**Kick-off: panel-handling robot for body shops**

Car body shops need to lift pressed floor panels from racks and carry them to a welding station. It is heavy, repetitive work over three shifts. We will offer a six-axis robot arm on its own stand, complete with a panel gripper. Plan on 400 a year.

**Performance**
- 165 kg at the tool flange, gripper included, centred up to 300 mm ahead of the flange and 200 mm off its axis.
- 3,095 mm reach to the wrist centre. Repeatability ±0.5 mm.
- 105°/s on the three main axes; 130, 130 and 210°/s at the wrist.
- ±180° about the base, ±125° wrist bend, ±360° on both wrist rolls.
- The arm's foot stands 1,000 mm above the floor, level with the rack platform. The wrist centre must get 600 mm below the foot, 2,300 mm out.
- Mechanical stops on the main axes, to ISO 10218-1.

**Panels**
- Up to 40 kg, located on two 12 mm pins 1,270 mm apart.
- No panel may drop when air or 24 V fails.

**Fits to**
- Tool face ISO 9409-1-125-6-M10.
- Our existing controller cabinet; 6 bar air.
- M20 floor anchors, at most 50 kN pull each. The stand keeps within 1,250 mm square.
- Complete mass under 2,500 kg.

**Surroundings**
- Weld spatter, dust and grease. Lines that flex at the wrist must be changeable without opening the arm.

**Cost**
- Works cost below €45,000 without the controller.

**Means**
- We are a mid-size machine builder with machining, sheet-metal, welding, paint and assembly shops. Within reach are foundries for iron and light alloys, forges, die casters, extruders, plastics and rubber moulders, gear cutters, spring makers, heat treaters, platers, and the usual drive and pneumatics suppliers.

---

**Reaching below its own foot**

Two targets pull against each other: 3,095 mm of reach, and a wrist that works 600 mm below the foot. I first try the shoulder 300 mm ahead of the base axis. The two arm links would then have to be 420 mm longer together, which adds 165 × 9.81 × 0.42 = 680 N m to the shoulder. The arm could not fold down far either. At 155° from upright its centreline would cross foot level 556 mm out, and the stand's corners reach 600 mm.

So the shoulder goes 720 mm ahead and 550 mm up. The lower arm is 1,075 mm. The forearm is 1,280 mm long and sits 225 mm above the elbow axis, so its effective length is 1,300 mm. That gives 720 + 1,075 + 1,300 = 3,095 mm. Folded to 155°, the arm's centreline crosses foot level 976 mm out, and the stand's corners end at 600 mm. The low rack point lies 1,954 mm from the shoulder, well inside the 2,375 mm the links span.

The lower arm stands on one side of the turret and elbow. A fork would need a second bearing at each end. The cycloidal reducers already contain paired angular-contact bearings that carry the tilting moment. A parallelogram with the elbow motor at the base would save weight up high, but it can't give the elbow's 250° of travel.

**Holding the load out at three metres**

With the load 300 mm ahead of the flange, it alone puts 165 × 9.81 × 2.89 = 4,680 N m on the shoulder. With the links I estimate 9,940 N m. The largest reducer I want to pay for is rated at 5,300 N m, so the arm needs balancing.

A counterweight 500 mm behind the shoulder, doing 4,100 N m of the work, would weigh 836 kg and take the machine to about 2,700 kg. That breaks the mass limit. Two nested springs in a rocking can do the same job at about 220 kg. With the arm level they pull 20.6 kN on a lever of 199 mm, which is 4,100 N m. They are wound in opposite hands, so their coils can't interlock.

That leaves 5,840 N m. The 40 N m motor through 171:1 at 85% gives 5,810 N m for any length of time, and more than twice that for a short lift. The elbow carries 2,940 N m from the load, plus its own links, against 4,900 N m rated. At 4,000 rpm the base, shoulder and elbow could turn at 143, 140 and 124°/s, so the ratios allow 105°/s. All three use the same motor, which helps the cost. Its brake holds 70 N m, because a broken balancer spring can leave the shoulder's brake with up to 9,940 / 171 = 58 N m.

The base, turret, lower arm, elbow housing, wrist housing and balancer brackets are ductile iron, sand-cast. At 400 a year a pattern pays, and weldments of this shape would need long welding and stress relief. Die-casting tools would not pay. The main machined faces carry 4 mm of stock, and most walls have 1.5° of draft. Where a main moment passes from one member to the next, as at the turret beam's root, I blend with R20.

**Three motors, one forearm**

Putting the three wrist motors in the wrist would move 30 kg out by more than a metre and add about 340 N m to a shoulder that has none to spare. They stand at the elbow, behind the forearm's gearbox, and drive three concentric shafts. Pinions of 27, 32 and 37 teeth meet wheels of 69, 64 and 59, so every pair has the same 96 mm centre distance. Each pinion passes the wheels behind its own with at least 1 mm to spare, so each motor comes off alone.

The load's centre lies at most 552 mm from the bend axis, which makes 894 N m against 1,000 N m rated on both roll and bend. The tool roll needs 324 of its 600 N m. The 8 N m motors give about 1,150, 1,090 and 715 N m through the gearing.

The forearm and the hand housing are A356, because mass out here costs most. At the forearm's root, 2,230 N m on a section of 170,000 mm³ makes 13 MPa, so strength doesn't call for iron there. The wrist housing between them is ductile iron. The seam of its neck and head is estimated at 89 MPa. Under lasting reversal, handbooks give sand-cast A356 only 60 MPa or so, and ductile iron 180 MPa or so. The iron weighs 6 kg more, which is about 140 N m of the shoulder's load.

**Stops**

At the base, a 40 mm pin meets a swinging lever, so the axis gets its full ±180°. The drive's peak pushes the pin round its circle with 9,800 / 0.272 = 36 kN. Shoulder and elbow each hit a steel sleeve, 40 × 4 mm. It yields at 452 mm² × 235 = 106 kN, against 54 kN from the shoulder's peak torque and 58 kN from the elbow's. In a faster crash the sleeve folds and is renewed, which is cheaper than a casting.

**Lines that turn with the arm**

Through the base, the harness stands on the axis and only twists: 180° over 633 mm. The forearm is full of shafts, so the wrist lines go outside. One shared slack loop would be robbed by whichever axis moved first. Each wrist axis therefore gets its own crossing: a hanging loop for the roll, a twisting bow for the bend, and a bought rotary union round the flange. The hose from elbow to union unplugs at both ends.

**A grip that outlasts the air**

The gripper's frame is a weldment, mostly of stock mild-steel tube, cheap and easy to adapt, with aluminium legs. Bare cut edges could cut hands, so the beam's key holes and end plates are ground round to 1 mm before painting, and weld covers the tube's ends. Two bought toggle clamps close on jaws with 12 mm pins. Each gives 160 / 0.07 = 2.3 kN at the pads. The toggles stay locked without air, and detented valves keep their state without 24 V. Spring-return valves would be cheaper, but would move the clamps when power fails.

Six M10 screws hold the gripper through a steel spacer. At 48 kN each and a friction of 0.15 on a 62.5 mm radius they pass 2,700 N m, against the tool roll's 1,500 N m peak.

**Standing on eight anchors**

The moment at the floor turns with the arm, so I want a stand that is equally stiff all round. Four posts would load one post hardest whenever the arm points at a corner. A rolled drum, 760 × 10 mm, doesn't care. Plates and drum are S235, cut and welded, and the plates' edges are ground round to 2 mm before painting.

For an emergency stop I allow 65 kN m. Eight anchors on a 900 mm circle then pull 4 × 65 / (8 × 0.9) − 22/8 = 33 kN each. Prying may bring that to about 44 kN. Bent over a width of twice the anchor's lever, the 40 mm floor plate sees 3F/t² = 62 MPa at the weld.

**Order of work**

The base reducer goes under the turret, then the base. Shoulder reducer, buffers and lower arm follow. The balancer is closed in a guarded press and hung between its brackets. The elbow comes next, then the forearm with its shafts. The wrist slides onto splines as one unit, and the gripper and lines come last. On site the stand is anchored first and a crane sets the robot on it.

**Check**

- Payload: missed at the shoulder's worst pose. Its reducer stands under up to 6,040 N m there, 14% over its life rating, so cycles must seldom turn the shoulder there at full load. The motor holds that with 6,040 / 171 = 35 of its 40 N m. The balancer must take at least 6,040 − 5,300 = 740 N m more there, with springs worked out anew from the links' final weight, which is only estimated so far. The elbow and wrist hold the load itself within their ratings. With its centre 200 mm off the flange's axis, the load puts up to 3,000 N m on the elbow. Their own links come on top and may add at most 1,900 N m at the elbow and 106 N m at the bend and roll, which isn't shown yet.
- Reach 3,095 mm and the low rack point: met.
- Speeds: the ratios allow them, one axis at a time, with at least 142, 148 and 228°/s at the wrist; with the full load, to be tested.
- Ranges: met for the arm. With this 1.6 m gripper lying in the arm's plane, the full bend is barred, because the gripper would meet the forearm and its hoses. For those poses the target is missed. I ask the buyer whether any rack or station needs them.
- Repeatability: to be tested.
- Stops: fitted on all three main axes; crash behaviour and conformity to be tested. The base stop has no buffer, and its pin bends in a crash at speed; whether it can take the arm's energy without breaking is still to be worked out.
- Panels: 1,270 mm pin spacing met. At a friction of 0.2 on both faces the two clamps hold 2 × 2 × 2.3 × 0.2 = 1.8 kN against 0.4 kN of panel. Holding without air or 24 V to be tested.
- Tool face (six M10 on 125 mm), 6 bar air (the clamps' rated pressure) and M20 anchors (24 mm holes): met. The match with the controller cabinet is to be tested. Anchor pull 44 kN by estimate, to be tested.
- Footprint: 1,100 mm, met.
- Mass: about 2,100 kg by estimate; the stand may add up to 100 kg. Met.
- Dust, spatter and grease: lip seals at all six axes, to be tested. Wrist lines change from outside: met.
- Volume: the processes suit 400 a year.
- Cost: not costed, so the €45,000 isn't shown. Shared motors, sand castings, bought reducers and stock tube serve it.

Some weak spots stay open, and the first could hurt someone and must be cured. The drum's wall at the floor weld is close to its limit. Ribs to the floor plate must relieve it, sized by a fatigue sum. The balancer springs have a finite life; if one breaks, the shoulder's brake holds the arm. The new ones need a fatigue sum for three shifts, which sets when to renew them. The bend-joint cover takes more set-ups than it should. The air tank's mount carries its screw heads on cast skin and needs spot-faces there. The stack round the balancer's rod-end bearing scatters, so its spacer must be faced to fit at assembly.

The model that follows has neither the new springs nor the ribs yet. All four items hold up its release:

1. Settle the springs and their life.
2. Size and draw the ribs at the drum's foot.
3. Get the buyer's answer on the bend.
4. Sum the links' weight at elbow and wrist, the base stop's crash energy and the works cost.

design.py (build123d, millimetres) builds the pieces and their assembly, and ends with product, the parts list, where each made piece names the folder of its shop programs. Its other words: bodies: what moves as one, the first standing still; joins: how the copies of a body hold; joints: a tree, each at 0 in the pose drawn; loops: pins that close a linkage; couples: gears, screws, belts and cables; followers: pushed along until they touch; springs: their two ends; order: each copy with the way it comes from, and how far; show: about six seconds of the product at work; stands: false if it is held, hung or bolted down; mounted: what a wall, door or bench holds; pushed: stays until it is moved on; yearly: how many are made in a year; spec: the ratings, loads, sizes and flows of such a product; drives: what moves each axis; tools: tool points with their payload; harnesses: wires and cables with their ends, holds and runs, cut to length; tolerances: datums, sizes and fits that matter, by piece. Part 1 of 7:

FILE: design.py
"""Six-axis rack-mount robot, 165 kg payload and 3095 mm reach, on a riser, with a panel gripper.

Every link has its own frame: X forward, Y to the robot's left, Z up in the reference pose.
Turned pieces are built along Z, at the levels that they have in their link.
"""

import cmath
import math
from collections import namedtuple
from functools import cache

from build123d import *


# ---------------------------------------------------------------- skeleton and pose
RISER_HEIGHT = 1000
SHOULDER = (720, 550)  # J2: ahead of J1, above the foot
LOWER_ARM = 1075
ELBOW_RISE = 225
FOREARM = 1280
FLANGE_REACH = 215
LEAN, LIFT, BEND = 3, 15, 69  # J2 forward, J3 up, J5 down
J2_RANGE, J3_RANGE, J5_RANGE = (-30, 155), (-72, 178), (-125, 125)

# ---------------------------------------------------------------- shop practice
STOCK = 4  # machining stock on castings
DRAFT = 1.5
ROOT_BLEND = 20  # where the arm's moments pass from one member of a casting into the next
LEAD_IN = 0.5
SEAL_LEAD, TURNED_LEAD = 2.5, 20  # length and angle of a lead-in that an O-ring or a lip passes, ISO 3601-2
MILLED_LEAD = 30  # the angle of the steepest chamfer cutter
END_FLOAT, SHIM_T = 0.5, 0.5  # of spur gears between their bearings; under a mitre gear, chosen at assembly
DOWEL_D, DOWEL_LENGTH, DOWEL_WALL = 10, 30, 2  # slotted spring pins
PLAY = 0.04  # comes off a spigot
GRIP = 0.04  # goes on a pressed shaft
SNUG = 0.02  # tightens the seat of a bearing ring that turns
LIGHT_FIT = 0.011  # the same on shafts up to 25, ISO k5
FINE_FIT = 0.007  # and on shafts up to 12
BACKLASH = 0.1
PITCH = {3: 0.5, 4: 0.7, 5: 0.8, 6: 1, 8: 1.25, 10: 1.5, 12: 1.75, 16: 2, 20: 2.5, 24: 3}
CLEARANCE = {3: 3.4, 4: 4.5, 5: 5.5, 6: 6.6, 8: 9, 10: 11, 12: 13.5, 16: 17.5, 20: 24}
COUNTERBORE = {4: 8, 6: 11, 8: 14.5, 12: 20, 16: 28, 20: 42}
CLAMP_HOLE = 9  # holds a casting on the machine's plate
SHEET, SHEET_BEND = 6, 8  # brackets: thickness, inside radius
CUT_EDGE = 2  # radius to which the riser's plates are ground before painting; half of it on the gripper beam

# ---------------------------------------------------------------- riser and base
FLOOR_PLATE_D, FLOOR_PLATE_T, ANCHOR_PCD = 1100, 40, 900  # for the site's eight M20 anchors, close to the drum
TOP_PLATE_HALF, TOP_PLATE_CORNER, TOP_PLATE_T, RISER_HOLE = 530, 250, 35, 420
LAND_D, LAND_DEEP = 170, 2  # under the feet, milled after welding
DRUM_D, DRUM_WALL = 760, 10
FOOT_LENGTH, FOOT_WIDTH, FOOT_TOP, FOOT_RELIEF = 770, 700, 38, 6
BASE_D, BASE_WALL, BASE_SHOULDER, BASE_TOP, BASE_CEILING = 672, 16, 176, 185, 155
PANEL_X, PANEL_T, PANEL_Z = -290, 6, 88
PIPE_D, PIPE_BORE, PIPE_TOP = 100, 92, 365
DOG_R, DOG_ANGLE, STOP_R, STOP_TOP = 272, 160, 345, 190
DOG_D, DOG_DROP, DOG_SOCKET, DOG_BOSS = 40, 62, 75, 76  # socket and boss
STOP_SWING, STOP_PIN_D, STOP_PIN_DEEP = 30, 30, 60  # the lever lets J1 pass 180 degrees by 1.6 each way

# ---------------------------------------------------------------- turret
TABLE_D, TABLE_Z, TABLE_TOP, DECK = 584, 255, 288, 355
WING_EDGE = 535
J1_MODULE, J1_WHEEL, J1_PINION = 2.5, 112, 24
J1_MOTOR_AT, J1_MOTOR_Z = (0, -J1_MODULE * (J1_WHEEL + J1_PINION) / 2), 430
CENTRE_BEARINGS = (208, 323.5)  # the centre gear stands on the lower one, in the reducer; the upper one slides in the turret
J2_BARREL_D, J2_FACE, J2_MOTOR_Y = 430, 80, -115
TANK_PAD_Z, TANK_X, TANK_Y, TANK_Z = 748, 535, -40, 952
TANK_SIZE, TANK_FLANGE, TANK_BARREL, TANK_LENGTH, TANK_PCD, MOUNT_D, MOUNT_FOOT = 140, 10, 95, 160, 152, 172, 12

# ---------------------------------------------------------------- balancer
TRUNNION_AT, BALANCER_Y = (-200, 715), 220
CRANK_AT = (-203, 108)
CAN_D, CAN_WALL, CAN_REAR, CAN_FRONT, CAN_PLATE = 368, 9, -340, 578, 20
DISH_DEEP, DISH_T, DISH_KNUCKLE = 33, 5, 25
CHEEK_IN, CHEEK_OUT, CHEEK_TOE, CHEEK_FOOT = 202, 250, 308, 385  # brackets: faces from the can's middle, top of the foot
ROD_D, ROD_LENGTH, ROD_END_LENGTH = 40, 880, 100
ROD_CHROME, HONING, GUIDE_PLAY = 0.02, 0.4, 0.4  # a side: on the rod, off the can's bore once it is welded, and round the guide ring
Spring = namedtuple("Spring", "outer wire coils free hand seat")  # seat: how far each end stands off the piston and the front plate
SEAT_T = 10
SPRING_GRADE = "51CrV4, 1400 MPa"  # peeled bar to EN 10089, shot-peened once it is tempered
OUTER_SPRING, INNER_SPRING = Spring(336, 30, 8, 875, "right", 0), Spring(262, 24, 10.5, 880, "left", SEAT_T)  # 4100 N m with the lower arm level

# ---------------------------------------------------------------- lower arm, elbow, forearm
ARM_FACE, ARM_EDGE, HUB_FLOOR, HEAD_FLOOR = 300, 12, 112, 247
J3_BARREL_D, J3_FACE, J3_MOTOR_Y = 370, 215, 30
GEARBOX_REAR, GEARBOX_FRONT, GEARBOX_D, GEARBOX_HALF = 215, 330, 306, 156  # half: from its axis to the pads on it
WRIST_MODULE = 2
Stage = namedtuple("Stage", "wheel pinion angle")  # teeth, and where the motor stands round the forearm's axis
STAGES = {"J4": Stage(69, 27, 45), "J5": Stage(64, 32, 135), "J6": Stage(59, 37, 225)}  # each pinion clears the wheels behind its own
SPLINE_MODULE, J5_SPLINE, J6_SPLINE = 1, 33, 17  # involute splines, on which the wrist slides off the forearm
FOREARM_D, FOREARM_FLANGE_D, FOREARM_PCD, FOREARM_SPIGOT = 140, 260, 226, 170

# ---------------------------------------------------------------- stops of J2 and J3
# A dog on the lower arm meets a buffer end on, and a cast lug backs the buffer. Its steel sleeve bears 106 kN without a set; the drives' peaks give 54 and 58.
# An overrun folds the sleeve at 103 kN: by up to 51 mm for the 5.2 kJ of J2 at full speed and load, by 13 for the 1.3 kJ of J3. It is then renewed.
Stop = namedtuple("Stop", "at radius level dog half limits")  # the axis; the buffers' radius and Y; the dog's angle on the arm and half its width
J2_STOP, J3_STOP = Stop(SHOULDER, 250, 58, 156, 6, J2_RANGE), Stop((0, 0), 212, 194, -94, 8, J3_RANGE)
OVERTRAVEL, DOG_HALF = 1.5, 25  # degrees from the end of the range to the buffer; the dog's reach to each side of the buffers' radius
BUFFER_D, BUFFER_WALL, BUFFER_FLOOR, BUFFER_LENGTH, BUFFER_CAP = 40, 4, 6, 72, 4

# ---------------------------------------------------------------- wrist
J4_FACE, J5_FACE, J6_FACE = -180, -65, 195
NECK_D, HEAD_D, HEAD_LEFT = 110, 128, 62
J5_COVER_Y = -136
CHEEK_GAP, POCKET_FLOOR, COVER_Y, COVER_T, COVER_EDGE, COVER_SEAT = 65, 85, 108, 26, 19, 8
CHEEK_BEARING, CHEEK_SEAL_T, CROSS_BEARINGS, SIDE_FACE = 41, 7, (42, POCKET_FLOOR - 15), (89, 103)  # levels across the wrist
NECK_BEARINGS, NOSE_BEARINGS, NOSE_SCREW_X, TAIL_BEARING = (-102, -177), (-41, -104), -66, 180  # and along it
# A wave spring on the floor of each bore takes up the stack's scatter, and holds the outer rings on the face that takes the mitre gear's thrust.
Wave = namedtuple("Wave", "bore d t free fitted force")
LARGE_WAVE, SMALL_WAVE = Wave(78, 89.5, 0.8, 6, 2.5, 280), Wave(43, 51.6, 0.5, 3.5, 1.5, 140)
NECK_FLOOR, WHEEL_FLOOR, CROSS_FLOOR = -84 + LARGE_WAVE.fitted, -44 + LARGE_WAVE.fitted, CROSS_BEARINGS[0] - SMALL_WAVE.fitted
Mitre = namedtuple("Mitre", "module teeth face")
J5_MITRE, J6_MITRE = Mitre(3, 24, 15), Mitre(2.5, 16, 9)
SIDE_GEAR, IDLER = 27, 28
CROSS_X = WRIST_MODULE * (SIDE_GEAR + IDLER)
GEAR_POCKET_R, CARTRIDGE_D, CARTRIDGE_ROOM, CARTRIDGE_SEAT, RETAINER_T, CUP_D = 32, 68, 90, 81, 3, 74
GASKET_T, GASKET_SEAT, GASKET_LAND = 2, 1.6, 5  # thickness; depth and width of its rebate
ISO_FACE, ISO_PCD, ISO_RECESS, ISO_PIN = 160, 125, 80, 10  # ISO 9409-1-125-6-M10

# ---------------------------------------------------------------- gripper and cable clamps
SPACER_T, ADAPTER_T, ADAPTER_LAND = 30, 20, 1
SWIVEL_BORE, SWIVEL_TRACK, SWIVEL_D, SWIVEL_PCD, SWIVEL_BACK = 164, 196, 240, 222, -9  # the rotary union round the flange
RAIL_DEEP, RAIL_WIDE, RAIL_WALL, RAIL_Y, RAIL_ENDS = 50, 40, 3, 98, (-860, 740)
BEAM_DEEP, BEAM_WIDE, BEAM_WALL, BEAM_ENDS, BEAM_MITRE = 120, 200, 3, (-335, 365), 25
SKID, SKID_Y, SKID_ENDS, TIE_STATIONS = 16, 86, (-300, 330), (715, 470, -800)
DUCT_D, DUCT_WALL, DUCT_XS, DUCT_Y, DUCT_ENDS = 28, 1.5, (-36, 8), 154, (-270, 290)
BOOM_D, BOOM_WALL, BOOM_LENGTH, CROSS_TUBE_AT = 40, 4, 150, (115, -728)
LEG_WIDE, LEG_DEEP, LEG_ENDS, LEG_STATIONS = 40, 50, (-228, 352), (470, -800)
JAW_T, JAW_SPAN, JAW_PITCH, JAW_REACH, PAD_D, PAD_T, SENSOR_Y = 12, 110, 32, 70, 25, 15, 32
Block = namedtuple("Block", "wide high")  # the rubber under a strap
SINGLE, LARGE, WIDE = Block(56, 56), Block(72, 72), Block(124, 72)
RUBBER_T, STRAP_T, STRAP_WIDE = 25, 3, 40
TRUNK_D, MOTOR_BUNDLE_D, MOTOR_SLEEVE_D, DRESS_SLEEVE_D, HOSE_D = 35, 26, 47, 63, 26
SLEEVE_D, SLEEVE_LENGTH = 10, 12  # steel sleeves carry the screws' force through acetal pieces
RING_BORE, RING_D, RING_FOOT = 46, 66, SLEEVE_LENGTH
TRUMPET_BORE, TRUMPET_LENGTH = 36, 120
HOLDER_LENGTH, HOLDER_WIDE, HOLDER_HIGH, HOLDER_PITCH, HOLDER_SEAT = 59, 30, 42, 40, 34  # DIN 3015-1, size 4
REAR_LANES, TOOL_LINES_D = {"cables": (-9, MOTOR_BUNDLE_D), "air": (16, 10)}, 14  # place and bore
TRAY_X, TRAY_CLAMPS = 55, (410, 735)
DRESS_AIR_D = 8  # the air hose from the elbow to the rotary union

# ---------------------------------------------------------------- bought units
# Reducer: the carrier's face is level 0; the case's flange lies between front and back behind it.
Reducer = namedtuple("Reducer", "d front back spigot length carrier bore sun pilot pcd count screw rows")
J1_REDUCER = Reducer(500, 3, 70, 420, 100, 360, 150, 134, 200, 460, 16, 12, ((155, 4, 11), (125, 2, 16)))
J2_REDUCER = Reducer(370, 5, 35, 320, 125, 270, 60, 32, 100, 346, 16, 12, ((114, 4, 12), (84, 2, 18)))
J3_REDUCER = Reducer(325, 5, 40, 276, 115, 240, 60, 32, 100, 301, 16, 12, ((102, 4, 13), (74, 2, 20)))
J4_REDUCER = Reducer(194, 5, 65, 156, 80, 136, 52, 48, 90, 176, 12, 8, ((56, 3, 17),))
J5_REDUCER = Reducer(194, 25, 55, 156, 65, 136, 30, 24, 90, 176, 12, 8, ((56, 3, 17),))
J6_REDUCER = Reducer(180, 3, 40, 144, 50, 124, 28, 24, 60, 162, 12, 8, ((50, 4, 30),))
Motor = namedtuple("Motor", "square flange pilot pcd screw shaft reach key body lid cap")
LARGE_MOTOR = Motor(174, 18, 114.3, 200, 12, 35, 62, 10, 215, 15, 35)
SMALL_MOTOR = Motor(130, 12, 110, 145, 8, 24, 34, 8, 160, 10, 25)
BEARINGS = {
    "6011": (55, 90, 18), "6201 C4": (12, 32, 10), "6205": (25, 52, 15), "6801": (12, 21, 5), "6805": (25, 37, 7), "6807": (35, 47, 7),
    "6824": (120, 150, 16), "6902": (15, 28, 7), "6913": (65, 90, 13),
    "6004-2RS": (20, 42, 12), "6907-2RS": (35, 55, 10), "BS2-2210-2RS": (50, 90, 28),  # sealed on both sides
}
KEYS = {6: (6, 3.5, 2.8), 8: (7, 4, 3.3), 10: (8, 5, 3.3)}  # DIN 6885 by width: height, depth in shaft, depth in hub


# ================================================================ sketching and features
# A way is "+X" ... "-Z"; a level is a coordinate along it; (u, v) are the other two coordinates in their order.
X, Y, Z = Vector(1, 0, 0), Vector(0, 1, 0), Vector(0, 0, 1)
ACROSS = {"X": (Y, Z, X), "Y": (X, Z, Y), "Z": (X, Y, Z)}
CENTRE, CUT = (0, 0), Mode.SUBTRACT

Seat = namedtuple("Seat", "name way at d top floor core fit lead", defaults=(0, False, False))  # a milled round face or bore; lead: a seal goes in
BackFace = namedtuple("BackFace", "name way d core level far")  # the far side of a flange, milled from its rim
Flat = namedtuple("Flat", "name way outline top floor walled", defaults=(False,))  # a milled face or pocket
Holes = namedtuple("Holes", "name way spots d top depth kind jig pitch frame", defaults=("drill", False, 0, Location()))  # drill, tap, ream or flat; pitch, if fine; frame, if slanted
Turned = namedtuple("Turned", "outside inside leads", defaults=((), ()))  # steps of (diameter, from, to); (diameter, level) of edges that a seal passes
Gear = namedtuple("Gear", "blank module teeth face bore key")
Strip = namedtuple("Strip", "path width t radius holes")  # bent sheet: the path (x, z) of its underside


def point(way, level, at=CENTRE):
    u, v, w = ACROSS[way[-1]]
    return u * at[0] + v * at[1] + w * level


def toward(way):
    return point(way, -1 if way[0] == "-" else 1)


def facing(way, level=0, at=CENTRE):
    return Plane(point(way, level, at), x_dir=ACROSS[way[-1]][0], z_dir=toward(way))


def on(frame, way, level=0, at=CENTRE, turn=0):
    """The place of a piece whose Z points that way."""
    return frame * facing(way, level, at).location * Rot(0, 0, turn)


def polar(radius, angle, at=CENTRE):
    return at[0] + radius * math.cos(math.radians(angle)), at[1] + radius * math.sin(math.radians(angle))


def circle_of(pcd, count, first=0, at=CENTRE):
    return [polar(pcd / 2, first + 360 * k / count, at) for k in range(count)]


def grid(us, vs):
    return [(u, v) for u in us for v in vs]


def corners(*points):
    """An outline through corners (u, v, radius). Outlines are lists of wheels (u, v, r) that a belt runs round, r < 0 where it is hollow."""
    spots = [complex(*p[:2]) for p in points]
    if sum((a.conjugate() * b).imag for a, b in zip(spots, spots[1:] + spots[:1])) < 0:
        return corners(*points[::-1])
    wheels = []
    for k, corner in enumerate(spots):
        into, out = corner - spots[k - 1], spots[(k + 1) % len(spots)] - corner
        into, out = into / abs(into), out / abs(out)
        radius = math.copysign(points[k][2] if len(points[k]) > 2 else 0, (out / into).imag)
        centre = corner + 1j * radius * (into + out) / (1 + (out / into).real)
        wheels.append((centre.real, centre.imag, radius))
    return wheels


def oblong(u0, u1, v0, v1, radius=0):
    return corners((u0, v0, radius), (u1, v0, radius), (u1, v1, radius), (u0, v1, radius))


def octagon(u0, u1, v0, v1, cut, radius=0):
    spots = [(u0 + cut, v0), (u1 - cut, v0), (u1, v0 + cut), (u1, v1 - cut), (u1 - cut, v1), (u0 + cut, v1), (u0, v1 - cut), (u0, v0 + cut)]
    return corners(*[(u, v, radius) for u, v in spots])


def disc(d, at=CENTRE):
    return [(*at, d / 2)]


def belt(outline):
    """Where the belt runs onto each wheel, its middle there, and where it runs off."""
    normals = []
    for a, b in zip(outline, outline[1:] + outline[:1]):
        span = complex(b[0] - a[0], b[1] - a[1])
        normals.append(cmath.phase(span) - math.acos((a[2] - b[2]) / abs(span)))
    for k, (u, v, r) in enumerate(outline):
        sweep = math.copysign((math.copysign(1, r) * (normals[k] - normals[k - 1])) % math.tau, r)
        yield [polar(r, math.degrees(normals[k - 1] + sweep * share), (u, v)) for share in (0, 0.5, 1)]


def sketch(outline, plane=Plane.XY):
    with BuildSketch(plane) as drawn:
        if len(outline) == 1:
            with Locations(outline[0][:2]):
                Circle(outline[0][2])
        else:
            arcs = list(belt(outline))
            with BuildLine():
                for k, arc in enumerate(arcs):
                    Line(arcs[k - 1][2], arc[0])
                    if outline[k][2]:
                        ThreePointArc(*arc)
            make_face()
    return drawn.sketch


def pad(axis, outline, start, end, draft=0, edge=0, mode=Mode.ADD):
    """Extrudes an outline from one level to another, with draft, and rounds its far edge."""
    plane = facing(("+" if end > start else "-") + axis, start)
    if plane.y_dir.dot(ACROSS[axis][1]) < 0:
        outline = [(u, -v, r) for u, v, r in outline[::-1]]
    with BuildPart() as boss:
        extrude(sketch(outline), abs(end - start), dir=Z, taper=draft)
        if edge:
            fillet(boss.faces().sort_by(Axis.Z)[-1].edges(), edge)
    return add(plane.location * boss.part, mode=mode)


def spin(axis, profile, at=CENTRE, mode=Mode.ADD):
    """Revolves corners (radius, level, fillet) about an axis through (u, v)."""
    u, _, w = ACROSS[axis]
    origin = point(axis, 0, at)
    return revolve(sketch(corners(*profile), Plane(origin, x_dir=u, z_dir=u.cross(w))), Axis(origin, w), mode=mode)


def blend(part, radius):
    """Fillets the seam that the last feature left."""
    fillet(part.edges(Select.NEW), radius)


def break_edges(part, radius):
    """Rounds the cut edges of a plate on both its faces."""
    fillet(part.faces().sort_by(Axis.Z)[0].edges() + part.faces().sort_by(Axis.Z)[-1].edges(), radius)


def contour(steps, side, leads=()):
    """The points (radius, level) of turned steps with their lead-ins; side is 1 outside and -1 in a bore."""
    points = []
    for k, (d, start, end) in enumerate(steps):
        for level, other, inward in ((start, k - 1, 1), (end, k + 1, -1)):
            rise = side * (d - steps[other][0]) / 2 if 0 <= other < len(steps) else LEAD_IN
            edge = run = min(rise, LEAD_IN)
            if (round(d), level) in leads:
                edge, run = SEAL_LEAD * math.tan(math.radians(TURNED_LEAD)), SEAL_LEAD
            points += [(d / 2 - side * edge, level), (d / 2, level + inward * run)][::inward] if edge > 0.2 else [(d / 2, level)]
    return [p for k, p in enumerate(points) if math.dist(p, points[k - 1]) > 1e-6]


def turn(shape, mode=Mode.ADD):
    start, end = shape.outside[0][1], shape.outside[-1][2]
    bore = contour(shape.inside, -1, shape.leads) or [(0, start), (0, end)]
    if bore[-1][1] < end:
        bore[-2:] = [(shape.inside[-1][0] / 2, bore[-1][1]), (0, bore[-1][1]), (0, end)]
    spin("Z", contour(shape.outside, 1, shape.leads) + bore[::-1], mode=mode)


def ring_groove(floor, start, end):
    spin("Z", [(floor / 2, start), (floor, start), (floor, end), (floor / 2, end)], mode=CUT)


def drilling(holes):
    """Diameter, full depth and point length of the drill for these holes."""
    d, depth = holes.d, holes.depth
    if holes.kind == "tap":
        pitch = holes.pitch or PITCH[d]
        d, depth = round(d - pitch, 1), depth + 2.5 * pitch
    if holes.kind == "ream":
        d, depth = round(d - 0.3, 1), depth + (0.1 if holes.jig else 1.5)
    return d, depth, 0 if holes.kind == "flat" or d > 25 and not holes.jig else d / 2 / math.tan(math.radians(59 if holes.jig else 70))


def cutters(cut):
    """What one cut takes away."""
    with BuildPart() as chips:
        if isinstance(cut, Flat):
            pad(cut.way[1], cut.outline, cut.floor, cut.top)
        elif isinstance(cut, BackFace):
            spin(cut.way[1], [(cut.core / 2, cut.level), (cut.d / 2, cut.level), (cut.d / 2, cut.far), (cut.core / 2, cut.far)])
        elif isinstance(cut, Seat):
            edge, run = (SEAL_LEAD * math.tan(math.radians(MILLED_LEAD)), SEAL_LEAD) if cut.lead else (LEAD_IN, LEAD_IN)
            r, inward = cut.d / 2, math.copysign(run, cut.floor - cut.top)
            mouth = [(r, cut.top + inward), (r + edge, cut.top)] if cut.fit else [(r, cut.top)]
            spin(cut.way[1], [(0, cut.floor), (r, cut.floor), *mouth, (0, cut.top)], cut.at)
        else:
            d, depth, tip = drilling(cut)
            wide = [(cut.d / 2, 0), (cut.d / 2, -cut.depth)] + [(d / 2, -cut.depth), (d / 2, -depth)] * (d != cut.d)
            spin("Z", [(0, 0), *wide, (0, -depth - tip)])
    return [on(cut.frame, cut.way, cut.top, at) * chips.part for at in cut.spots] if isinstance(cut, Holes) else [chips.part]


def machine(*cuts):
    """Cuts faces and bores into the part in hand, then the hole patterns."""
    for kinds in ((Flat, Seat, BackFace), Holes):
        chips = [chip for cut in cuts if isinstance(cut, kinds) for chip in cutters(cut)]
        if chips:
            add(chips, mode=CUT)


def threads(*patterns):
    """The tapped holes of a bought unit."""
    return [
        {"male": False, "d": h.d, "pitch": h.pitch or PITCH[h.d], "from": point(h.way, h.top, at), "to": point(h.way, h.top, at) - toward(h.way) * h.depth}
        for h in patterns
        for at in h.spots
    ]


def half_tooth(module, teeth, radius, backlash=BACKLASH):
    """Half the angle that an involute tooth of 20 degrees takes up at this radius."""
    pitch = module * teeth / 2

    def involute(r):
        pressure = math.acos(min(pitch * math.cos(math.radians(20)) / r, 1))
        return math.tan(pressure) - pressure

    return math.degrees((math.pi * module / 2 - backlash) / (2 * pitch) + involute(pitch) - involute(radius))


def toothed(module, teeth, level, backlash=BACKLASH, room=0, bore=0):
    """The section of a gear or spline with one tooth on +X; room widens it to its socket."""
    root, tip, step = module * (teeth / 2 - 1.25) + 2 * room, module * (teeth / 2 + 1) + room, 360 / teeth

    def flank(r, tooth, side):
        return polar(r, tooth * step + side * half_tooth(module, teeth, r, backlash))

    with BuildSketch(Plane.XY.offset(level)) as section:
        with BuildLine():
            with BuildLine(mode=Mode.PRIVATE) as tooth:
                for side in (-1, 1):
                    Spline(*[flank(root + (tip - root) * k / 5, 0, side) for k in range(6)])
                ThreePointArc(flank(tip, 0, -1), (tip, 0), flank(tip, 0, 1))
                Line(flank(root, 0, 1), flank(root, 1, -1))
            add([edge.rotate(Axis.Z, k * step) for k in range(teeth) for edge in tooth.edges()])
        make_face()
        if bore:
            Circle(bore / 2, mode=CUT)
    return section.sketch


def spline_socket(teeth, start, end):
    extrude(toothed(SPLINE_MODULE, teeth, start, BACKLASH - PLAY, 0.2), end - start, dir=Z, mode=CUT)


def cut_gear(gear):
    """The turned body, its teeth and the keyway."""
    root = gear.module * (gear.teeth - 2.5)
    turn(gear.blank._replace(outside=[(root - 1 if (start, end) == gear.face else d, start, end) for d, start, end in gear.blank.outside]))
    extrude(toothed(gear.module, gear.teeth, gear.face[0], bore=root - 4), gear.face[1] - gear.face[0], dir=Z)
    if gear.key:
        keyway = oblong(0, gear.bore / 2 + KEYS[gear.key][2], -gear.key / 2, gear.key / 2)
        pad("Z", keyway, gear.blank.outside[0][1], gear.blank.outside[-1][2], mode=CUT)


def key_outline(width, start, end):
    return [(0, start + width / 2, width / 2), (0, end - width / 2, width / 2)]


def fitted_key(d, width, start, end):
    """The key that a bought shaft comes with."""
    height, depth, _ = KEYS[width]
    pad("X", key_outline(width, start, end), d / 2 - depth, d / 2 - depth + height)


def hub_keyway(d, width, start, end):
    pad("Z", oblong(0, d / 2 + KEYS[width][2], -width / 2, width / 2), start, end, mode=CUT)


def fold(strip):
    """Bent sheet: its section, extruded to both sides along Y, with rounded ends and its holes."""
    path = [complex(*p) for p in strip.path]
    ways = [(b - a) / abs(b - a) for a, b in zip(path, path[1:])]
    under, over = [], []
    for p, into, out in zip(path, ways[:1] + ways, ways + ways[-1:]):
        q = p + 1j * strip.t * (into + out) / (1 + (out / into).real)
        radii = (0, 0) if into == out else (strip.radius + strip.t, strip.radius)[:: 1 if (out / into).imag > 0 else -1]
        under.append((p.real, p.imag, radii[0]))
        over.append((q.real, q.imag, radii[1]))
    with BuildPart() as bent:
        pad("Y", corners(*under, *over[::-1]), -strip.width / 2, strip.width / 2)
        ends = [p + 0.5j * strip.t * way for p, way in ((path[0], ways[0]), (path[-1], ways[-1]))]
        fillet([e for e in bent.edges() if any(abs(complex(e.center().X, e.center().Z) - end) < 0.01 for end in ends)], strip.t)
        machine(*strip.holes)
    add(bent.part)


# ================================================================ standard parts
@cache
def make_screw(d, length):
    """ISO 4762, class 12.9. Every screw and nut but the earth screws goes in with medium-strength thread lock."""
    head, key = {3: (5.5, 2.5), 4: (7, 3), 5: (8.5, 4), 6: (10, 5), 8: (13, 6), 10: (16, 8), 12: (18, 10), 16: (24, 14), 20: (30, 17)}[d]
    with BuildPart() as part:
        spin("Z", [(0, -length), (0.44 * d, -length), (d / 2, 0.06 * d - length), (d / 2, 0), (head / 2, 0), (head / 2, 0.9 * d), (head / 2 - d / 10, d), (0, d)])
        with BuildSketch(Plane.XY.offset(d)):
            RegularPolygon(key / 2, 6, major_radius=False)
        extrude(amount=-0.55 * d, mode=CUT)
    return part.part


@cache
def make_set_screw(d, length):
    """ISO 4026."""
    with BuildPart() as part:
        spin("Z", [(0, -length), (0.425 * d, -length), (d / 2, 0.075 * d - length), (d / 2, 0), (0, 0)])
        with BuildSketch():
            RegularPolygon(d / 4, 6, major_radius=False)
        extrude(amount=-0.58 * d, mode=CUT)
    return part.part


@cache
def make_ring(bore, d, width):
    with BuildPart() as part:
        with BuildSketch():
            Circle(d / 2)
            if bore:
                Circle(bore / 2, mode=CUT)
        extrude(amount=width)
    return part.part


@cache
def make_pin(d, length):
    with BuildPart() as part:
        Cylinder(d / 2, length, align=(Align.CENTER, Align.CENTER, Align.MIN))
        chamfer(part.edges().filter_by(GeomType.CIRCLE), 1)
    return part.part


@cache
def make_spring_pin():
    """ISO 8752, 10.5 across when free; half of it stands in each piece, and it gives where their holes are a little out of line."""
    with BuildPart() as part:
        add(make_pin(DOWEL_D, DOWEL_LENGTH))
        pad("Z", disc(DOWEL_D - 2 * DOWEL_WALL), 0, DOWEL_LENGTH, mode=CUT)
        pad("Z", oblong(0, DOWEL_D, -0.5, 0.5), 0, DOWEL_LENGTH, mode=CUT)
    return part.part


def raceway(number, gap=0):
    """The outline of the inner ring with its row of balls or rollers."""
    # The row is one ridge, and the seals of a 2RS bearing are left out
    bore, d, width = BEARINGS[number]
    land, crown = bore / 2 + 0.2 * (d - bore) + gap, bore / 2 + 0.38 * (d - bore) + gap
    return [(land, 0), (land, 0.22 * width - gap), (crown, 0.22 * width - gap, width / 5), (crown, 0.78 * width + gap, width / 5), (land, 0.78 * width + gap), (land, width)]


@cache
def make_inner_ring(number):
    bore, _, width = BEARINGS[number]
    with BuildPart() as part:
        spin("Z", [(bore / 2, 0), *raceway(number), (bore / 2, width)])
    return part.part


@cache
def make_outer_ring(number):
    _, d, width = BEARINGS[number]
    with BuildPart() as part:
        spin("Z", [(d / 2, 0), *raceway(number, PLAY), (d / 2, width)])
    return part.part


@cache
def make_lip_seal(shaft, d, width):
    with BuildPart() as part:
        lip, rim, wall = shaft / 2, d / 2, (d - shaft) / 7
        spin("Z", [(lip, 0), (lip + wall, 0), (lip + wall, width - 2), (rim - wall, width - 2), (rim - wall, 0), (rim, 0), (rim, width), (lip, width)])
    return part.part


@cache
def make_o_ring(bore, cord):
    with BuildPart() as part:
        Torus((bore + cord) / 2, cord / 2)
    return part.part


PARALLEL_KEY_B = 6  # width
PARALLEL_KEY_H = 6  # height
PARALLEL_KEY_L = 20  # length over the round ends
PARALLEL_KEY_CHAMFER = 0.3  # chamfer of the long edges


@cache
def make_parallel_key():
    with BuildPart() as key:
        with BuildSketch():
            SlotOverall(PARALLEL_KEY_L, PARALLEL_KEY_B)
        extrude(amount=PARALLEL_KEY_H)
        chamfer(key.faces().sort_by(Axis.Z)[0].edges() + key.faces().sort_by(Axis.Z)[-1].edges(), PARALLEL_KEY_CHAMFER)
    return key.part


@cache
def make_nut(d, flats, height):
    with BuildPart() as part:
        with BuildSketch():
            RegularPolygon(flats / 2, 6, major_radius=False)
            Circle(d / 2, mode=CUT)
        extrude(amount=height)
    return part.part


GREASE_NIPPLE_D = 6  # thread, major diameter
GREASE_NIPPLE_DEEP = 5.5  # length of the thread
GREASE_NIPPLE_AF = 7  # hexagon, across flats
GREASE_NIPPLE_BODY = 3  # height of the hexagon
GREASE_NIPPLE_ANGLE = 0  # the head's lean from the thread's axis
GREASE_NIPPLE_Z = 3  # height at which the head's axis leaves the thread's
GREASE_NIPPLE_OUT = 0  # along the head's axis to its foot
GREASE_NIPPLE_HEAD = 6.5  # diameter of the head's bead, which the coupler grips


@cache
def make_grease_nipple():
    lean = math.radians(GREASE_NIPPLE_ANGLE)
    along = (math.sin(lean), 0, math.cos(lean))
    with BuildPart() as nipple:
        Cylinder(GREASE_NIPPLE_D / 2, GREASE_NIPPLE_DEEP, align=(Align.CENTER, Align.CENTER, Align.MAX))
        chamfer(nipple.edges().group_by(Axis.Z)[0], 0.6)
        with BuildSketch():
            RegularPolygon(GREASE_NIPPLE_AF / 2, 6, major_radius=False, rotation=30)  # a flat faces +x
        extrude(amount=GREASE_NIPPLE_BODY)
        with BuildSketch(Plane(origin=(0, 0, GREASE_NIPPLE_Z), x_dir=(along[2], 0, -along[0]), z_dir=(0, -1, 0))):  # half the head
            f = GREASE_NIPPLE_OUT
            Polygon((0, 0), (3, 0), (3, f), (2.45, f + 1.4), (2.45, f + 2.8), (GREASE_NIPPLE_HEAD / 2, f + 3.8), (GREASE_NIPPLE_HEAD / 2, f + 4.9), (1.6, f + 7.5), (0, f + 7.5), align=None)
        revolve(axis=Axis((0, 0, GREASE_NIPPLE_Z), along))
        with Locations(Plane(origin=(0, 0, GREASE_NIPPLE_Z), x_dir=(along[2], 0, -along[0]), z_dir=along).offset(GREASE_NIPPLE_OUT + 7.5)):
            Cylinder(1, 1, mode=Mode.SUBTRACT)
            with Locations((0, 0, -0.9)):
                Sphere(0.9)  # the ball that closes it
        with Locations((0, 0, -GREASE_NIPPLE_DEEP)):
            Cylinder(1.25, GREASE_NIPPLE_DEEP + GREASE_NIPPLE_Z, align=(Align.CENTER, Align.CENTER, Align.MIN), mode=Mode.SUBTRACT)
    return nipple.part


def grease_port(way, level, at, depth):
    return [Holes("grease nipple", way, [at], 6, level, 8, "tap", True), Holes("grease way", way, [at], 4, level, depth, jig=True)]


def zero_hole(axis, way, level, at):
    """One of a pair across a joint: the two pins of the mastering gauge drop in when the axis stands at zero."""
    return Holes(f"{axis} zero", way, [at], 6, level, 8, "ream", True)


PLUG_D, PLUG_PITCH, PLUG_LENGTH = 10, 1, 8  # DIN 906; the thread's taper of 1:16 is left out


def grease_outlet(way, level, at, depth):
    """Opened while fresh grease is pumped in, so that no seal blows."""
    return [Holes("outlet plug", way, [at], PLUG_D, level, PLUG_LENGTH + 3, "tap", True, PLUG_PITCH), Holes("outlet way", way, [at], 8, level, depth, jig=True)]


RIVET_NUT_HOLE, RIVET_NUT_HEAD, RIVET_NUT_THREAD = 11, 0.6, (-8.4, -16.4)


@cache
def make_rivet_nut():
    with BuildPart() as nut:  # M8; its neck is drawn unfolded
        start, end = RIVET_NUT_THREAD
        body = RIVET_NUT_HOLE / 2
        spin("Z", [(4, end), (body, end, 0.4), (body, 0), (6, 0), (6, RIVET_NUT_HEAD), (4.5, RIVET_NUT_HEAD), (4.5, start), (4, start)])
    return nut.part


@cache
def make_buffer_cap():
    rim, stem = BUFFER_D / 2, BUFFER_D / 2 - BUFFER_WALL + 0.2
    with BuildPart() as part:
        spin("Z", [(0, -6), (stem, -6, 1), (stem, 0), (rim, 0), (rim, BUFFER_CAP, 1.5), (0, BUFFER_CAP)])
    return part.part


Circlip = namedtuple("Circlip", "shaft t groove slot back lug")  # DIN 471: thickness, the groove's diameter and width, the ring's width at its back and at its lugs
CIRCLIPS = {"J5": Circlip(35, 1.5, 33, 1.6, 3.9, 5.6), "J6": Circlip(20, 1.2, 19, 1.3, 2.6, 4)}


@cache
def make_circlip(clip):
    r = clip.groove / 2
    eyes = grid((r + clip.lug / 2,), (-0.7 * clip.lug, 0.7 * clip.lug))
    with BuildPart() as part:
        with BuildSketch():
            with Locations((-clip.back / 4, 0)):
                Circle(r + 0.75 * clip.back)
            with Locations(*eyes):
                Circle(clip.lug / 2)
                Circle(clip.lug / 4, mode=CUT)
            Circle(r, mode=CUT)
            with Locations((r, 0)):
                Rectangle(2 * clip.lug, clip.lug / 2, mode=CUT)
        extrude(amount=clip.t)
    return part.part


def make_wave_spring(wave):
    return make_ring(wave.bore, wave.d, wave.fitted)  # the envelope of its waves


# ================================================================ servo motors
O_CORD, O_GROOVE = 3, (2.35, 4.1)  # cord; depth and width of its groove
THIN_CORD, THIN_GROOVE = 2, (1.55, 3)


def motor_screws(motor, at=CENTRE):
    return circle_of(motor.pcd, 4, 45, at)


def motor_seat(name, motor, way, level, at, core):
    inward = -1 if way[0] == "+" else 1
    return [
        Seat(f"{name} motor pilot", way, at, motor.pilot, level, level + 6 * inward, core, True),
        Holes(f"{name} motor screws", way, motor_screws(motor, at), motor.screw, level, 22 if motor is LARGE_MOTOR else 12, "tap"),
    ]


def motor_sockets(motor):
    """The mouths of the power and the encoder socket, as (way, level, at)."""
    rear = -motor.body - motor.lid
    if motor is LARGE_MOTOR:
        return ("+X", motor.square / 2 + 22, (0, 30 - motor.body)), ("+X", motor.square / 2 - 5, (0, rear - 16))
    return ("-Z", rear - 14, (48, 0)), ("-Z", rear - 14, (-48, 0))


def socket(way, level, at, d, length, bore, depth):
    inward = -1 if way[0] == "+" else 1
    pad(way[1], disc(d, at), level, level + inward * length)
    pad(way[1], disc(bore, at), level, level + inward * depth, mode=CUT)
    pad(way[1], disc(bore - 3, at), level + inward * 0.5, level + inward * depth)  # insert or barb


def motor_section(size):
    return octagon(-size / 2, size / 2, -size / 2, size / 2, 0.32 * size, 3)


def rotor_steps(motor, gap=0):
    core, brake = 0.52 * motor.square, 50 - motor.body
    return [(20 + gap, -motor.body - motor.lid, brake + 10 - gap), (core + 10 * gap, brake + 10 - gap, gap - 30), (motor.shaft + 6 + gap, gap - 30, 5)]


@cache
def make_motor_stator(motor):
    half = motor.square / 2
    with BuildPart() as part:
        pad("Z", oblong(-half, half, -half, half, 10), 0, -motor.flange)
        pad("Z", motor_section(motor.square - 4), -motor.flange, -motor.body)
        for start, end in ((-motor.flange, -50), (55 - motor.body, -motor.body)):  # end shields
            pad("Z", motor_section(motor.square), start, end)
        pad("Z", disc(motor.pilot - PLAY), 0, 4, edge=LEAD_IN)
        socket(*motor_sockets(motor)[0], *((46, 26, 39, 17) if motor is LARGE_MOTOR else (28, 26, 23, 13)))  # M40, M23
        groove = motor.pilot / 2 + 2
        spin("Z", [(groove, 0), (groove + O_GROOVE[1], 0), (groove + O_GROOVE[1], -O_GROOVE[0]), (groove, -O_GROOVE[0])], mode=CUT)
        for d, start, end in [*rotor_steps(motor, 0.1), (0.5 * motor.square, -motor.body, 45 - motor.body)]:
            pad("Z", disc(d), start, end, mode=CUT)
        machine(Holes("flange", "+Z", motor_screws(motor), CLEARANCE[motor.screw], 0, motor.flange, "flat"))
    return part.part


def shaft_tap(motor):
    return Holes("draw screw", "+Z", [CENTRE], 8, motor.reach, 22, "tap")


@cache
def make_motor_rotor(motor):
    with BuildPart() as part:
        turn(Turned([*rotor_steps(motor), (motor.shaft, 5, motor.reach)]))
        fitted_key(motor.shaft, motor.key, 9, motor.reach - 3)
        machine(shaft_tap(motor))
    return part.part


@cache
def make_motor_brake(motor):
    with BuildPart() as part:
        turn(Turned([(0.5 * motor.square, -motor.body, 45 - motor.body)], [(20.2, -motor.body, 45 - motor.body)]))
    return part.part


@cache
def make_motor_encoder(motor):
    rear, large = -motor.body - motor.lid, motor is LARGE_MOTOR
    power, signal = motor_sockets(motor)
    with BuildPart() as part:
        pad("Z", motor_section(motor.square), -motor.body, rear, edge=2)
        pad("Z", motor_section(0.5 * motor.square), rear, rear - motor.cap, edge=2)
        if large:
            pad("Z", oblong(30, 70, -26, 26, 4), rear, rear - 30, edge=2)
        else:
            pad("Z", disc(28.4, power[2]), -motor.body, rear, mode=CUT)
        socket(*signal, 21, 14, 17, 11)
        for at in circle_of(0.8 * motor.square, 4, 45):  # heads of the lid's screws
            pad("Z", disc(8.5, at), rear, rear - 4)
        pad("Z", disc(0.35 * motor.square), -motor.body, rear - 4, mode=CUT)
    return part.part


# ================================================================ cycloidal reducers
# Discs and crankshafts are drawn at rest in the carrier, without lobes, pins and teeth
def case_screws(unit, at=CENTRE):
    return circle_of(unit.pcd, unit.count, 180 / unit.count, at)


def carrier_screws(unit, first=0, at=CENTRE):
    """Three clusters, one on each post of the carrier."""
    return [polar(r, first + post + step * (k - (count - 1) / 2), at) for post in (0, 120, 240) for r, count, step in unit.rows for k in range(count)]


CARRIER_DOWELS = circle_of(110, 3, 60)  # between the clusters of J4 and J5; they alone bear the peak torque


def dowel_holes(way, level, spots):
    return Holes("dowels", way, spots, DOWEL_D, level, DOWEL_LENGTH / 2 + 1, "ream")


def carrier_holes(unit):
    if unit in (J4_REDUCER, J5_REDUCER):
        return Holes("carrier", "+Z", carrier_screws(unit), CLEARANCE[unit.screw], 0, unit.length)
    return Holes("carrier", "+Z", carrier_screws(unit), unit.screw, 0, 2 * unit.screw - 2, "tap")


Works = namedtuple("Works", "bore orbit crank cranks discs back bearings width")


def works(unit):
    """The inside of a reducer: the case's bore, the cranks, the levels of the discs, the back plate and the main bearings."""
    bore = round(0.6 * unit.spigot + 0.4 * unit.carrier)
    orbit, width = (bore + unit.sun) / 4 - 1, round(0.15 * unit.length)
    discs, back = [-round(share * unit.length) for share in (0.71, 0.55, 0.39)], -round(0.87 * unit.length)
    return Works(bore, orbit, round(0.15 * unit.carrier), circle_of(2 * orbit, 3, 60), discs, back, (back, -12 - width), width)


def carrier_posts(unit, gap=0):
    inner, outer = max(unit.bore / 2 + 8, 0.22 * unit.carrier), unit.carrier / 2 - 1
    for post in (0, 120, 240):
        outline = corners(*[(*polar(r, post + angle), 4) for r, angle in ((inner, -22), (outer, -25), (outer, 0), (outer, 25), (inner, 22))])
        yield [(u, v, r + gap) for u, v, r in outline]


@cache
def make_reducer_case(unit):
    steps = [(unit.spigot - PLAY, -unit.length, -unit.back), (unit.d, -unit.back, -unit.front)]
    floor, groove = unit.spigot / 2 - O_GROOVE[0], -unit.back - 3
    with BuildPart() as part:
        turn(Turned(steps + [(unit.spigot - PLAY, -unit.front, -3)] * (unit is J5_REDUCER)))
        pad("Z", disc(works(unit).bore), 0, -unit.length, mode=CUT)
        spin("Z", [(floor, groove), (unit.d, groove), (unit.d, groove - O_GROOVE[1]), (floor, groove - O_GROOVE[1])], mode=CUT)
        machine(Holes("case", "+Z", case_screws(unit), CLEARANCE[unit.screw], -unit.front, unit.back))
        if unit is not J5_REDUCER:
            machine(Holes("heads", "+Z", case_screws(unit), COUNTERBORE[unit.screw], -unit.front, unit.screw + 1, "flat"))
    return part.part


Seal = namedtuple("Seal", "bore cord deep wide")


def face_seal(unit):
    """The O-ring in the carrier's face; it lies outside the screws where these pass through."""
    return Seal(124, THIN_CORD, *THIN_GROOVE) if unit in (J4_REDUCER, J5_REDUCER) else Seal(unit.pilot + 5, O_CORD, *O_GROOVE)


@cache
def make_reducer_carrier(unit):
    inside, seal = works(unit), face_seal(unit)
    inner, outer = (seal.bore + seal.cord - seal.wide) / 2, (seal.bore + seal.cord + seal.wide) / 2
    with BuildPart() as part:
        turn(Turned([(unit.carrier, inside.discs[2], 0), (unit.pilot - PLAY, 0, 3)]))
        for post in carrier_posts(unit):
            pad("Z", post, inside.discs[2], inside.discs[0])
        pad("Z", disc(unit.carrier), inside.discs[0], inside.back)
        pad("Z", disc(unit.bore), 0, -unit.length, mode=CUT)
        pad("Z", disc(unit.pilot - 14), 0, 3, mode=CUT)
        spin("Z", [(inner, 0), (outer, 0), (outer, -seal.deep), (inner, -seal.deep)], mode=CUT)
        for at in inside.cranks:
            pad("Z", disc(inside.crank, at), inside.discs[2] + 3, -unit.length, mode=CUT)
        if unit in (J1_REDUCER, J6_REDUCER):  # shoulder behind the sun's bearing
            wide, shoulder = (4, BASE_TOP - CENTRE_BEARINGS[0]) if unit is J1_REDUCER else (1.5, TAIL_BEARING + BEARINGS["6902"][2] - J6_FACE)
            spin("Z", [(unit.bore / 2 - wide, 0), (unit.bore / 2, 0), (unit.bore / 2, shoulder), (unit.bore / 2 - wide, shoulder)])
        machine(carrier_holes(unit), *[dowel_holes("+Z", 0, CARRIER_DOWELS)] * (unit in (J4_REDUCER, J5_REDUCER)))
    return part.part


@cache
def make_reducer_disc(unit):
    inside = works(unit)
    thickness = (inside.discs[2] - inside.discs[0]) / 2 - 0.5
    with BuildPart() as part:
        pad("Z", disc(inside.bore - 2), 0, thickness)
        for window in [disc(unit.bore + 2), *carrier_posts(unit, 1.5), *[disc(1.4 * inside.crank, at) for at in inside.cranks]]:
            pad("Z", window, 0, thickness, mode=CUT)
    return part.part


@cache
def make_reducer_crank(unit):
    inside = works(unit)
    planet, low, high = 2 * inside.orbit - unit.sun - 0.4, inside.discs[0], inside.discs[2]
    with BuildPart() as part:
        pad("Z", disc(planet), -unit.length, inside.back - 1)
        pad("Z", disc(inside.crank), inside.back - 1, high + 3)
        pad("Z", disc(1.4 * inside.crank), low, high)
    return part.part


def make_reducer_bearing(unit):
    return make_ring(unit.carrier + 0.1, works(unit).bore, works(unit).width)


def make_reducer_seal(unit):
    return make_lip_seal(unit.carrier, works(unit).bore, 6)


def make_reducer_o_ring(unit):
    return make_o_ring(round(unit.spigot - O_GROOVE[0] - O_CORD), O_CORD)

@cache
def make_j1_sun():
    journal, _, width = BEARINGS["6824"]
    foot, top = CENTRE_BEARINGS[0], CENTRE_BEARINGS[1] + width
    with BuildPart() as part:
        turn(Turned([(journal + SNUG, foot, foot + width), (128, foot + width, 262), (J1_REDUCER.sun, 262, 300), (journal + SNUG, 300, top)], [(PIPE_D + 4, foot, top)]))
        fitted_key(journal, 10, 301, 322)
    return part.part


@cache
def make_main_sun():
    """Input gear of J2 and J3; levels count from the motor's flange."""
    with BuildPart() as part:
        turn(Turned([(52, 5, 68), (J2_REDUCER.sun, 68, 85)], [(LARGE_MOTOR.shaft, 5, 63), (9, 63, 85)]))
        hub_keyway(LARGE_MOTOR.shaft, LARGE_MOTOR.key, 5, 63)
    return part.part


@cache
def make_j4_sun():
    with BuildPart() as part:
        turn(Turned([(65 + SNUG, -317, -288), (72, -288, -262), (J4_REDUCER.sun, -262, -240)], [(50 - SNUG, -317, -268), (39, -268, -240)], [(65, -317)]))
        hub_keyway(50, 6, -317, -268)
    return part.part


# ================================================================ mitre gears: Z runs from the gear to the crossing of the axes
# A gear works cuts, hardens and laps them in pairs. Their straight teeth always thrust outward, onto a shim or spacer that sets the mesh.
def mitre_back(mitre):
    return -mitre.module * (mitre.teeth / 2 + 1) - 1


def mitre_head(mitre):
    """The toothed cone. Each gap has the involute section of the back cone and tapers toward the crossing."""
    m, slant = mitre.module, math.sqrt(0.5)
    r, spur, back = m * mitre.teeth / 2, mitre.teeth / slant, mitre_back(mitre)
    toe, tip, floor, rim = 1 - mitre.face * slant / r, m * slant, 1.5 * m * slant, r + m / 2
    heel = [(2 * r + back, back), (rim, rim - 2 * r), (rim, rim * (tip - r) / (r + tip))]
    spin("Z", [(0, back), *heel, (toe * (r + tip), toe * (tip - r)), (toe * (r - floor), -toe * (r + floor)), (0, -toe * (r + floor))])
    radii = [m * (spur / 2 - 1.25 + k / 2) for k in range(6)]
    with BuildPart(mode=Mode.PRIVATE) as gap:
        for size in (toe - 0.1, 1.1):
            with BuildSketch(Plane((0, 0, -2 * r * size), x_dir=(1, 0, 1), z_dir=(-1, 0, 1))):
                with BuildLine():
                    flanks = [Spline(*[polar(size * radius, side * (180 / spur - half_tooth(m, spur, radius))) for radius in radii]) for side in (-1, 1)]
                    for end in (0, 1):
                        Line(flanks[0] @ end, flanks[1] @ end)
                    add(flanks)
                make_face()
        loft(ruled=True)
    with PolarLocations(0, mitre.teeth):
        add(gap.part, mode=CUT)


NOSE_TAP = Holes("set screw", "+X", [(0, NOSE_SCREW_X)], 6, 32, 15, "tap")


@cache
def make_j5_mitre_pinion():
    start, shoulder = NECK_BEARINGS[1], NECK_BEARINGS[0] + BEARINGS["6011"][2] + SHIM_T
    with BuildPart() as part:
        mitre_head(J5_MITRE)
        turn(Turned([(55 + SNUG, start, shoulder), (63, shoulder, mitre_back(J5_MITRE))]))
        spin("Z", [(0, start), (19, start), (15, start + 4), (15, -140), (16.5, -140), (16.5, NOSE_BEARINGS[1]), (0, NOSE_BEARINGS[1])], mode=CUT)
        pad("Z", disc(BEARINGS["6805"][1]), NOSE_BEARINGS[1], 0, mode=CUT)
        spline_socket(J5_SPLINE, start, -140)
        machine(NOSE_TAP)
    return part.part


@cache
def make_j5_mitre_wheel():
    with BuildPart() as part:
        mitre_head(J5_MITRE)
        turn(Turned([(55 + SNUG, -62, SHIM_T - 44), (63, SHIM_T - 44, mitre_back(J5_MITRE))]))
        pad("Z", disc(20 - LIGHT_FIT), -62, 0, mode=CUT)
        hub_keyway(20, 6, -62, 0)
    return part.part


@cache
def make_j5_sun():
    with BuildPart() as part:
        turn(Turned([(12 + FINE_FIT, -136, -131), (15, -131, J5_FACE - J5_REDUCER.length), (J5_REDUCER.sun, J5_FACE - J5_REDUCER.length, -62), (20 + SNUG, -62, -32)]))
        fitted_key(20, 6, -59, -35)
    return part.part


@cache
def make_j6_mitre_pinion():
    start, shoulder = NOSE_BEARINGS[1] - 14, NOSE_BEARINGS[0] + BEARINGS["6805"][2]
    with BuildPart() as part:
        mitre_head(J6_MITRE)
        turn(Turned([(25 + LIGHT_FIT, start, shoulder), (29, shoulder, mitre_back(J6_MITRE))]))
        spin("Z", [(0, start), (10.5, start), (7, start + 3.5), (0, start + 3.5)], mode=CUT)
        spline_socket(J6_SPLINE, start, start + 30)
    return part.part


@cache
def make_j6_mitre_shaft():
    end, shoulder = -SIDE_FACE[1], SHIM_T - CROSS_BEARINGS[0]
    with BuildPart() as part:
        mitre_head(J6_MITRE)
        turn(Turned([(19 + GRIP, end, -POCKET_FLOOR), (25 + LIGHT_FIT, -POCKET_FLOOR, shoulder), (32, shoulder, mitre_back(J6_MITRE))]))
        fitted_key(19, 6, end + 1, -POCKET_FLOOR - 1)
    return part.part


@cache
def make_j6_sun():
    rear = J6_FACE - J6_REDUCER.length
    with BuildPart() as part:  # its tail passes between the planets, into a bearing in the carrier
        turn(Turned([(14 + SNUG, CROSS_X + 18, rear), (J6_REDUCER.sun, rear, rear + 8), (19, rear + 8, TAIL_BEARING - END_FLOAT), (15 - FINE_FIT, TAIL_BEARING - END_FLOAT, TAIL_BEARING + 8)]))
        fitted_key(14, 6, CROSS_X + 19, rear - 1)
    return part.part


@cache
def make_j6_mitre_wheel():
    rear = CROSS_X - J6_FACE + J6_REDUCER.length
    with BuildPart() as part:
        mitre_head(J6_MITRE)
        turn(Turned([(23, rear, -33), (35 + SNUG, -33, SHIM_T - 26), (39, SHIM_T - 26, mitre_back(J6_MITRE))]))
        pad("Z", disc(14), rear, -18, mode=CUT)
        hub_keyway(14, 6, rear, -18)
    return part.part


# ================================================================ bought electrics and pneumatics
Housing = namedtuple("Housing", "y pitch opening")  # bulkhead housings of series B: screws on pitch x 32, opening x 35 in the panel
POWER_SHELL, SIGNAL_SHELL = Housing(-35, 130, 112), Housing(30, 103, 86)  # sizes 24 B and 16 B
BATTERY_Y, AIR_Y, EARTH_Y = 108, -90, -125  # on the connector panel
SOCKET_SCREWS = [(shell.y + u, v * shell.pitch) for shell in (POWER_SHELL, SIGNAL_SHELL) for u, v in grid((-16, 16), (-0.5, 0.5))]
BATTERY_SCREWS, BOARD_POSTS = grid((-25, 25), (-71, 71)), grid((-22, 22), (-27, 27))
BOARD_OUTLINE, BOARD_T, BOARD_POST, SOCKET_FLANGE = oblong(-27, 27, -32, 32, 2), 1.6, 12, 6.5
TANK_TAPS = Holes("tank", "-X", circle_of(TANK_PCD, 4, 45), 8, 0, 17, "tap", True)
TANK_CAP_TAPS = Holes("cap", "-Z", grid((-62, 62), (-18, 18)) + grid((-18, 18), (-62, 62)), 5, -TANK_BARREL, 10, "tap")
BOX_TAPS = Holes("box", "-Z", grid((-36, 36), (-45, 45)), 6, 0, 12, "tap")
VALVE_HOLES = Holes("valve", "+Z", grid((-RAIL_Y, RAIL_Y), (-50, 50)), 9, 8, 8)
CLAMP_TAPS = Holes("clamp", "+Z", grid((-102, -78), (0,)), 8, 45, 18, "tap")
TANK_PORTS = [("-Z", -TANK_LENGTH - 18, (0, y)) for y in (-22, 22)]
BOX_PORTS, BOX_GLAND = [("+Y", 80, (x, height)) for height in (14, 36) for x in (-40, -18, 4)], ("+Y", 85, (33, 25))
VALVE_PORTS = [(way, level, (x, 26)) for way, level in (("+Y", 80), ("-Y", -80)) for x in (-45, 45)]
VALVE_EXHAUSTS = Holes("exhausts", "+X", grid((-24, 24), (28,)), 10, 70, 9, "tap", pitch=1)
CLAMP_BORE, CLAMP_BARREL, CLAMP_SWITCH = 50, (-200, -310), ("-Z", -63, (-60, 0))
CLAMP_PORTS, THROTTLE_PORT = Holes("ports", "-Z", [(-180, 11), (-322, -11)], 10, -29, 9, "tap", pitch=1), ("-X", -26, (0, 14))
SWIVEL_SCREWS, STATOR_TAPS = circle_of(SWIVEL_PCD, 4, 45), Holes("torque arm", "-Y", grid((108,), (-22, 22)), 6, J5_COVER_Y, 8, "tap")
STATOR_PORTS = {use: ("-X", 122, (-162, z)) for use, z in (("signal", -11), ("air", 11))}
ROTOR_PORTS = {use: ("-Z", -SWIVEL_D / 2 - 16, (10, y)) for use, y in (("signal", -12), ("air", 12))}
JAW_SCREWS = circle_of(JAW_PITCH, 2)
ARM_TAPS = Holes("jaw", "+Z", [(JAW_REACH + u, v) for u, v in JAW_SCREWS], 6, 10, 12, "tap")
SENSOR_PORT, COUPLER_PORTS = ("-Z", -50, CENTRE), [("+Z", 18, CENTRE), ("-Z", -24, CENTRE)]


@cache
def make_panel_socket(shell):
    flange, insert = shell.pitch / 2 + 5, shell.opening / 2 - 1
    with BuildPart() as part:
        pad("Z", oblong(-21.5, 21.5, -flange, flange, 4), 0, SOCKET_FLANGE)
        pad("Z", oblong(-21, 21, -insert - 3.5, insert + 3.5, 4), 0, 29)
        pad("Z", oblong(-17, 17, -insert, insert, 4), 0, -12)
        pad("Z", oblong(-28, 28, -14, 14, 3), 14, 24)  # locking lever
        pad("Z", oblong(-17.5, 17.5, -insert, insert, 2), 12, 29, mode=CUT)
        pad("Z", oblong(-16, 16, 1 - insert, insert - 1, 3), -12, -11, mode=CUT)
        machine(Holes("flange", "+Z", grid((-16, 16), (-shell.pitch / 2, shell.pitch / 2)), 4.5, SOCKET_FLANGE, SOCKET_FLANGE))
    return part.part


@cache
def make_signal_coupler():
    with BuildPart() as part:
        with BuildSketch():
            RegularPolygon(10, 6, major_radius=False)
        extrude(amount=4)
        turn(Turned([(16, -12, 0)]))
        for port in COUPLER_PORTS:
            socket(*port, 14, 14, 11, 10)
    return part.part


@cache
def make_part_sensor():
    with BuildPart() as part:
        turn(Turned([(12, -38, 0)]))
        socket(*SENSOR_PORT, 12, 13, 11, 10)
    return part.part


@cache
def make_thrust_pad():
    with BuildPart() as part:
        spin("Z", [(0, -10), (4, -10, 0.6), (4, 0), (PAD_D / 2, 0), (PAD_D / 2, PAD_T, 2), (0, PAD_T)])
    return part.part


@cache
def make_locating_pin():
    shank = (DOWEL_D + SNUG) / 2
    with BuildPart() as part:
        spin("Z", [(0, -11), (shank, -11, 0.8), (shank, 0), (6, 0), (6, 6, 4), (2.5, 12, 1), (0, 12)])
    return part.part


@cache
def make_air_bulkhead(hose_d):
    with BuildPart() as part:
        with BuildSketch():
            RegularPolygon(12, 6, major_radius=False)
        extrude(amount=8)
        turn(Turned([(8, -30, -18), (20, -18, 0)]))
        socket("+Z", 24, CENTRE, 18, 24, hose_d, 16)
        pad("Z", disc(5), -30, 24, mode=CUT)
    return part.part


@cache
def make_battery_box():
    with BuildPart() as part:
        pad("Z", oblong(-38, 38, -77, 77, 4), 0, SOCKET_FLANGE)
        pad("Z", oblong(-38, 38, -65, 65, 6), 6, 36)
        pad("Z", oblong(-39, 39, -66, 66, 7), 36, 46, edge=3)  # lid
        pad("Z", disc(12, (0, -45)), 0, -8)  # the leads' nozzle
        machine(Holes("flange", "+Z", BATTERY_SCREWS, 4.5, SOCKET_FLANGE, SOCKET_FLANGE))
    return part.part


@cache
def make_air_tank():
    half = TANK_SIZE / 2
    with BuildPart() as part:
        pad("Z", octagon(-half, half, -half, half, 18, 6), 0, -TANK_FLANGE)
        pad("Z", motor_section(TANK_SIZE - 6), -TANK_FLANGE, -TANK_BARREL)
        for start in (TANK_FLANGE, TANK_BARREL - 20):
            pad("Z", motor_section(TANK_SIZE), -start, -start - 20)
        pad("Z", disc(TANK_SIZE - 16), -TANK_FLANGE, 18 - TANK_BARREL, mode=CUT)
        pad("Z", disc(TANK_SIZE - 30), -TANK_FLANGE, -TANK_BARREL, mode=CUT)
        machine(Holes("flange", "+Z", TANK_TAPS.spots, CLEARANCE[8], 0, TANK_FLANGE, "flat"), TANK_CAP_TAPS)
    return part.part


@cache
def make_air_tank_cap():
    rim = -TANK_BARREL - 22
    with BuildPart() as part:
        pad("Z", motor_section(TANK_SIZE), -TANK_BARREL, rim, edge=2)
        pad("Z", octagon(-56, 56, -56, 56, 34, 12), rim, -TANK_LENGTH, 3, 8)
        pad("Z", disc(TANK_SIZE - 30 - PLAY), -TANK_BARREL, 8 - TANK_BARREL)  # its seal is left out
        machine(Holes("screws", "-Z", TANK_CAP_TAPS.spots, CLEARANCE[5], rim, 22, "flat"))
        for port in TANK_PORTS:
            socket(*port, 18, 20, 10, 14)
        pad("Z", disc(96), 8 - TANK_BARREL, 8 - TANK_LENGTH, edge=8, mode=CUT)
        machine(Holes("ports", "-Z", [at for *_, at in TANK_PORTS], 5, TANK_PORTS[0][1], 28))
    return part.part


@cache
def make_junction_box():
    with BuildPart() as part:
        pad("Z", oblong(-53, 53, -65, 65, 4), 0, 48)
        pad("Z", oblong(-54, 54, -66, 66, 7), 48, 62, edge=5)
        for at in grid((-43, 43), (-55, 55)):  # heads of the lid's screws
            pad("Z", disc(8, at), 62, 64, edge=1)
        for port in BOX_PORTS:
            socket(*port, 16, 18, 11, 10)
        socket(*BOX_GLAND, 34, 22, 27, 14)
        machine(BOX_TAPS)
    return part.part
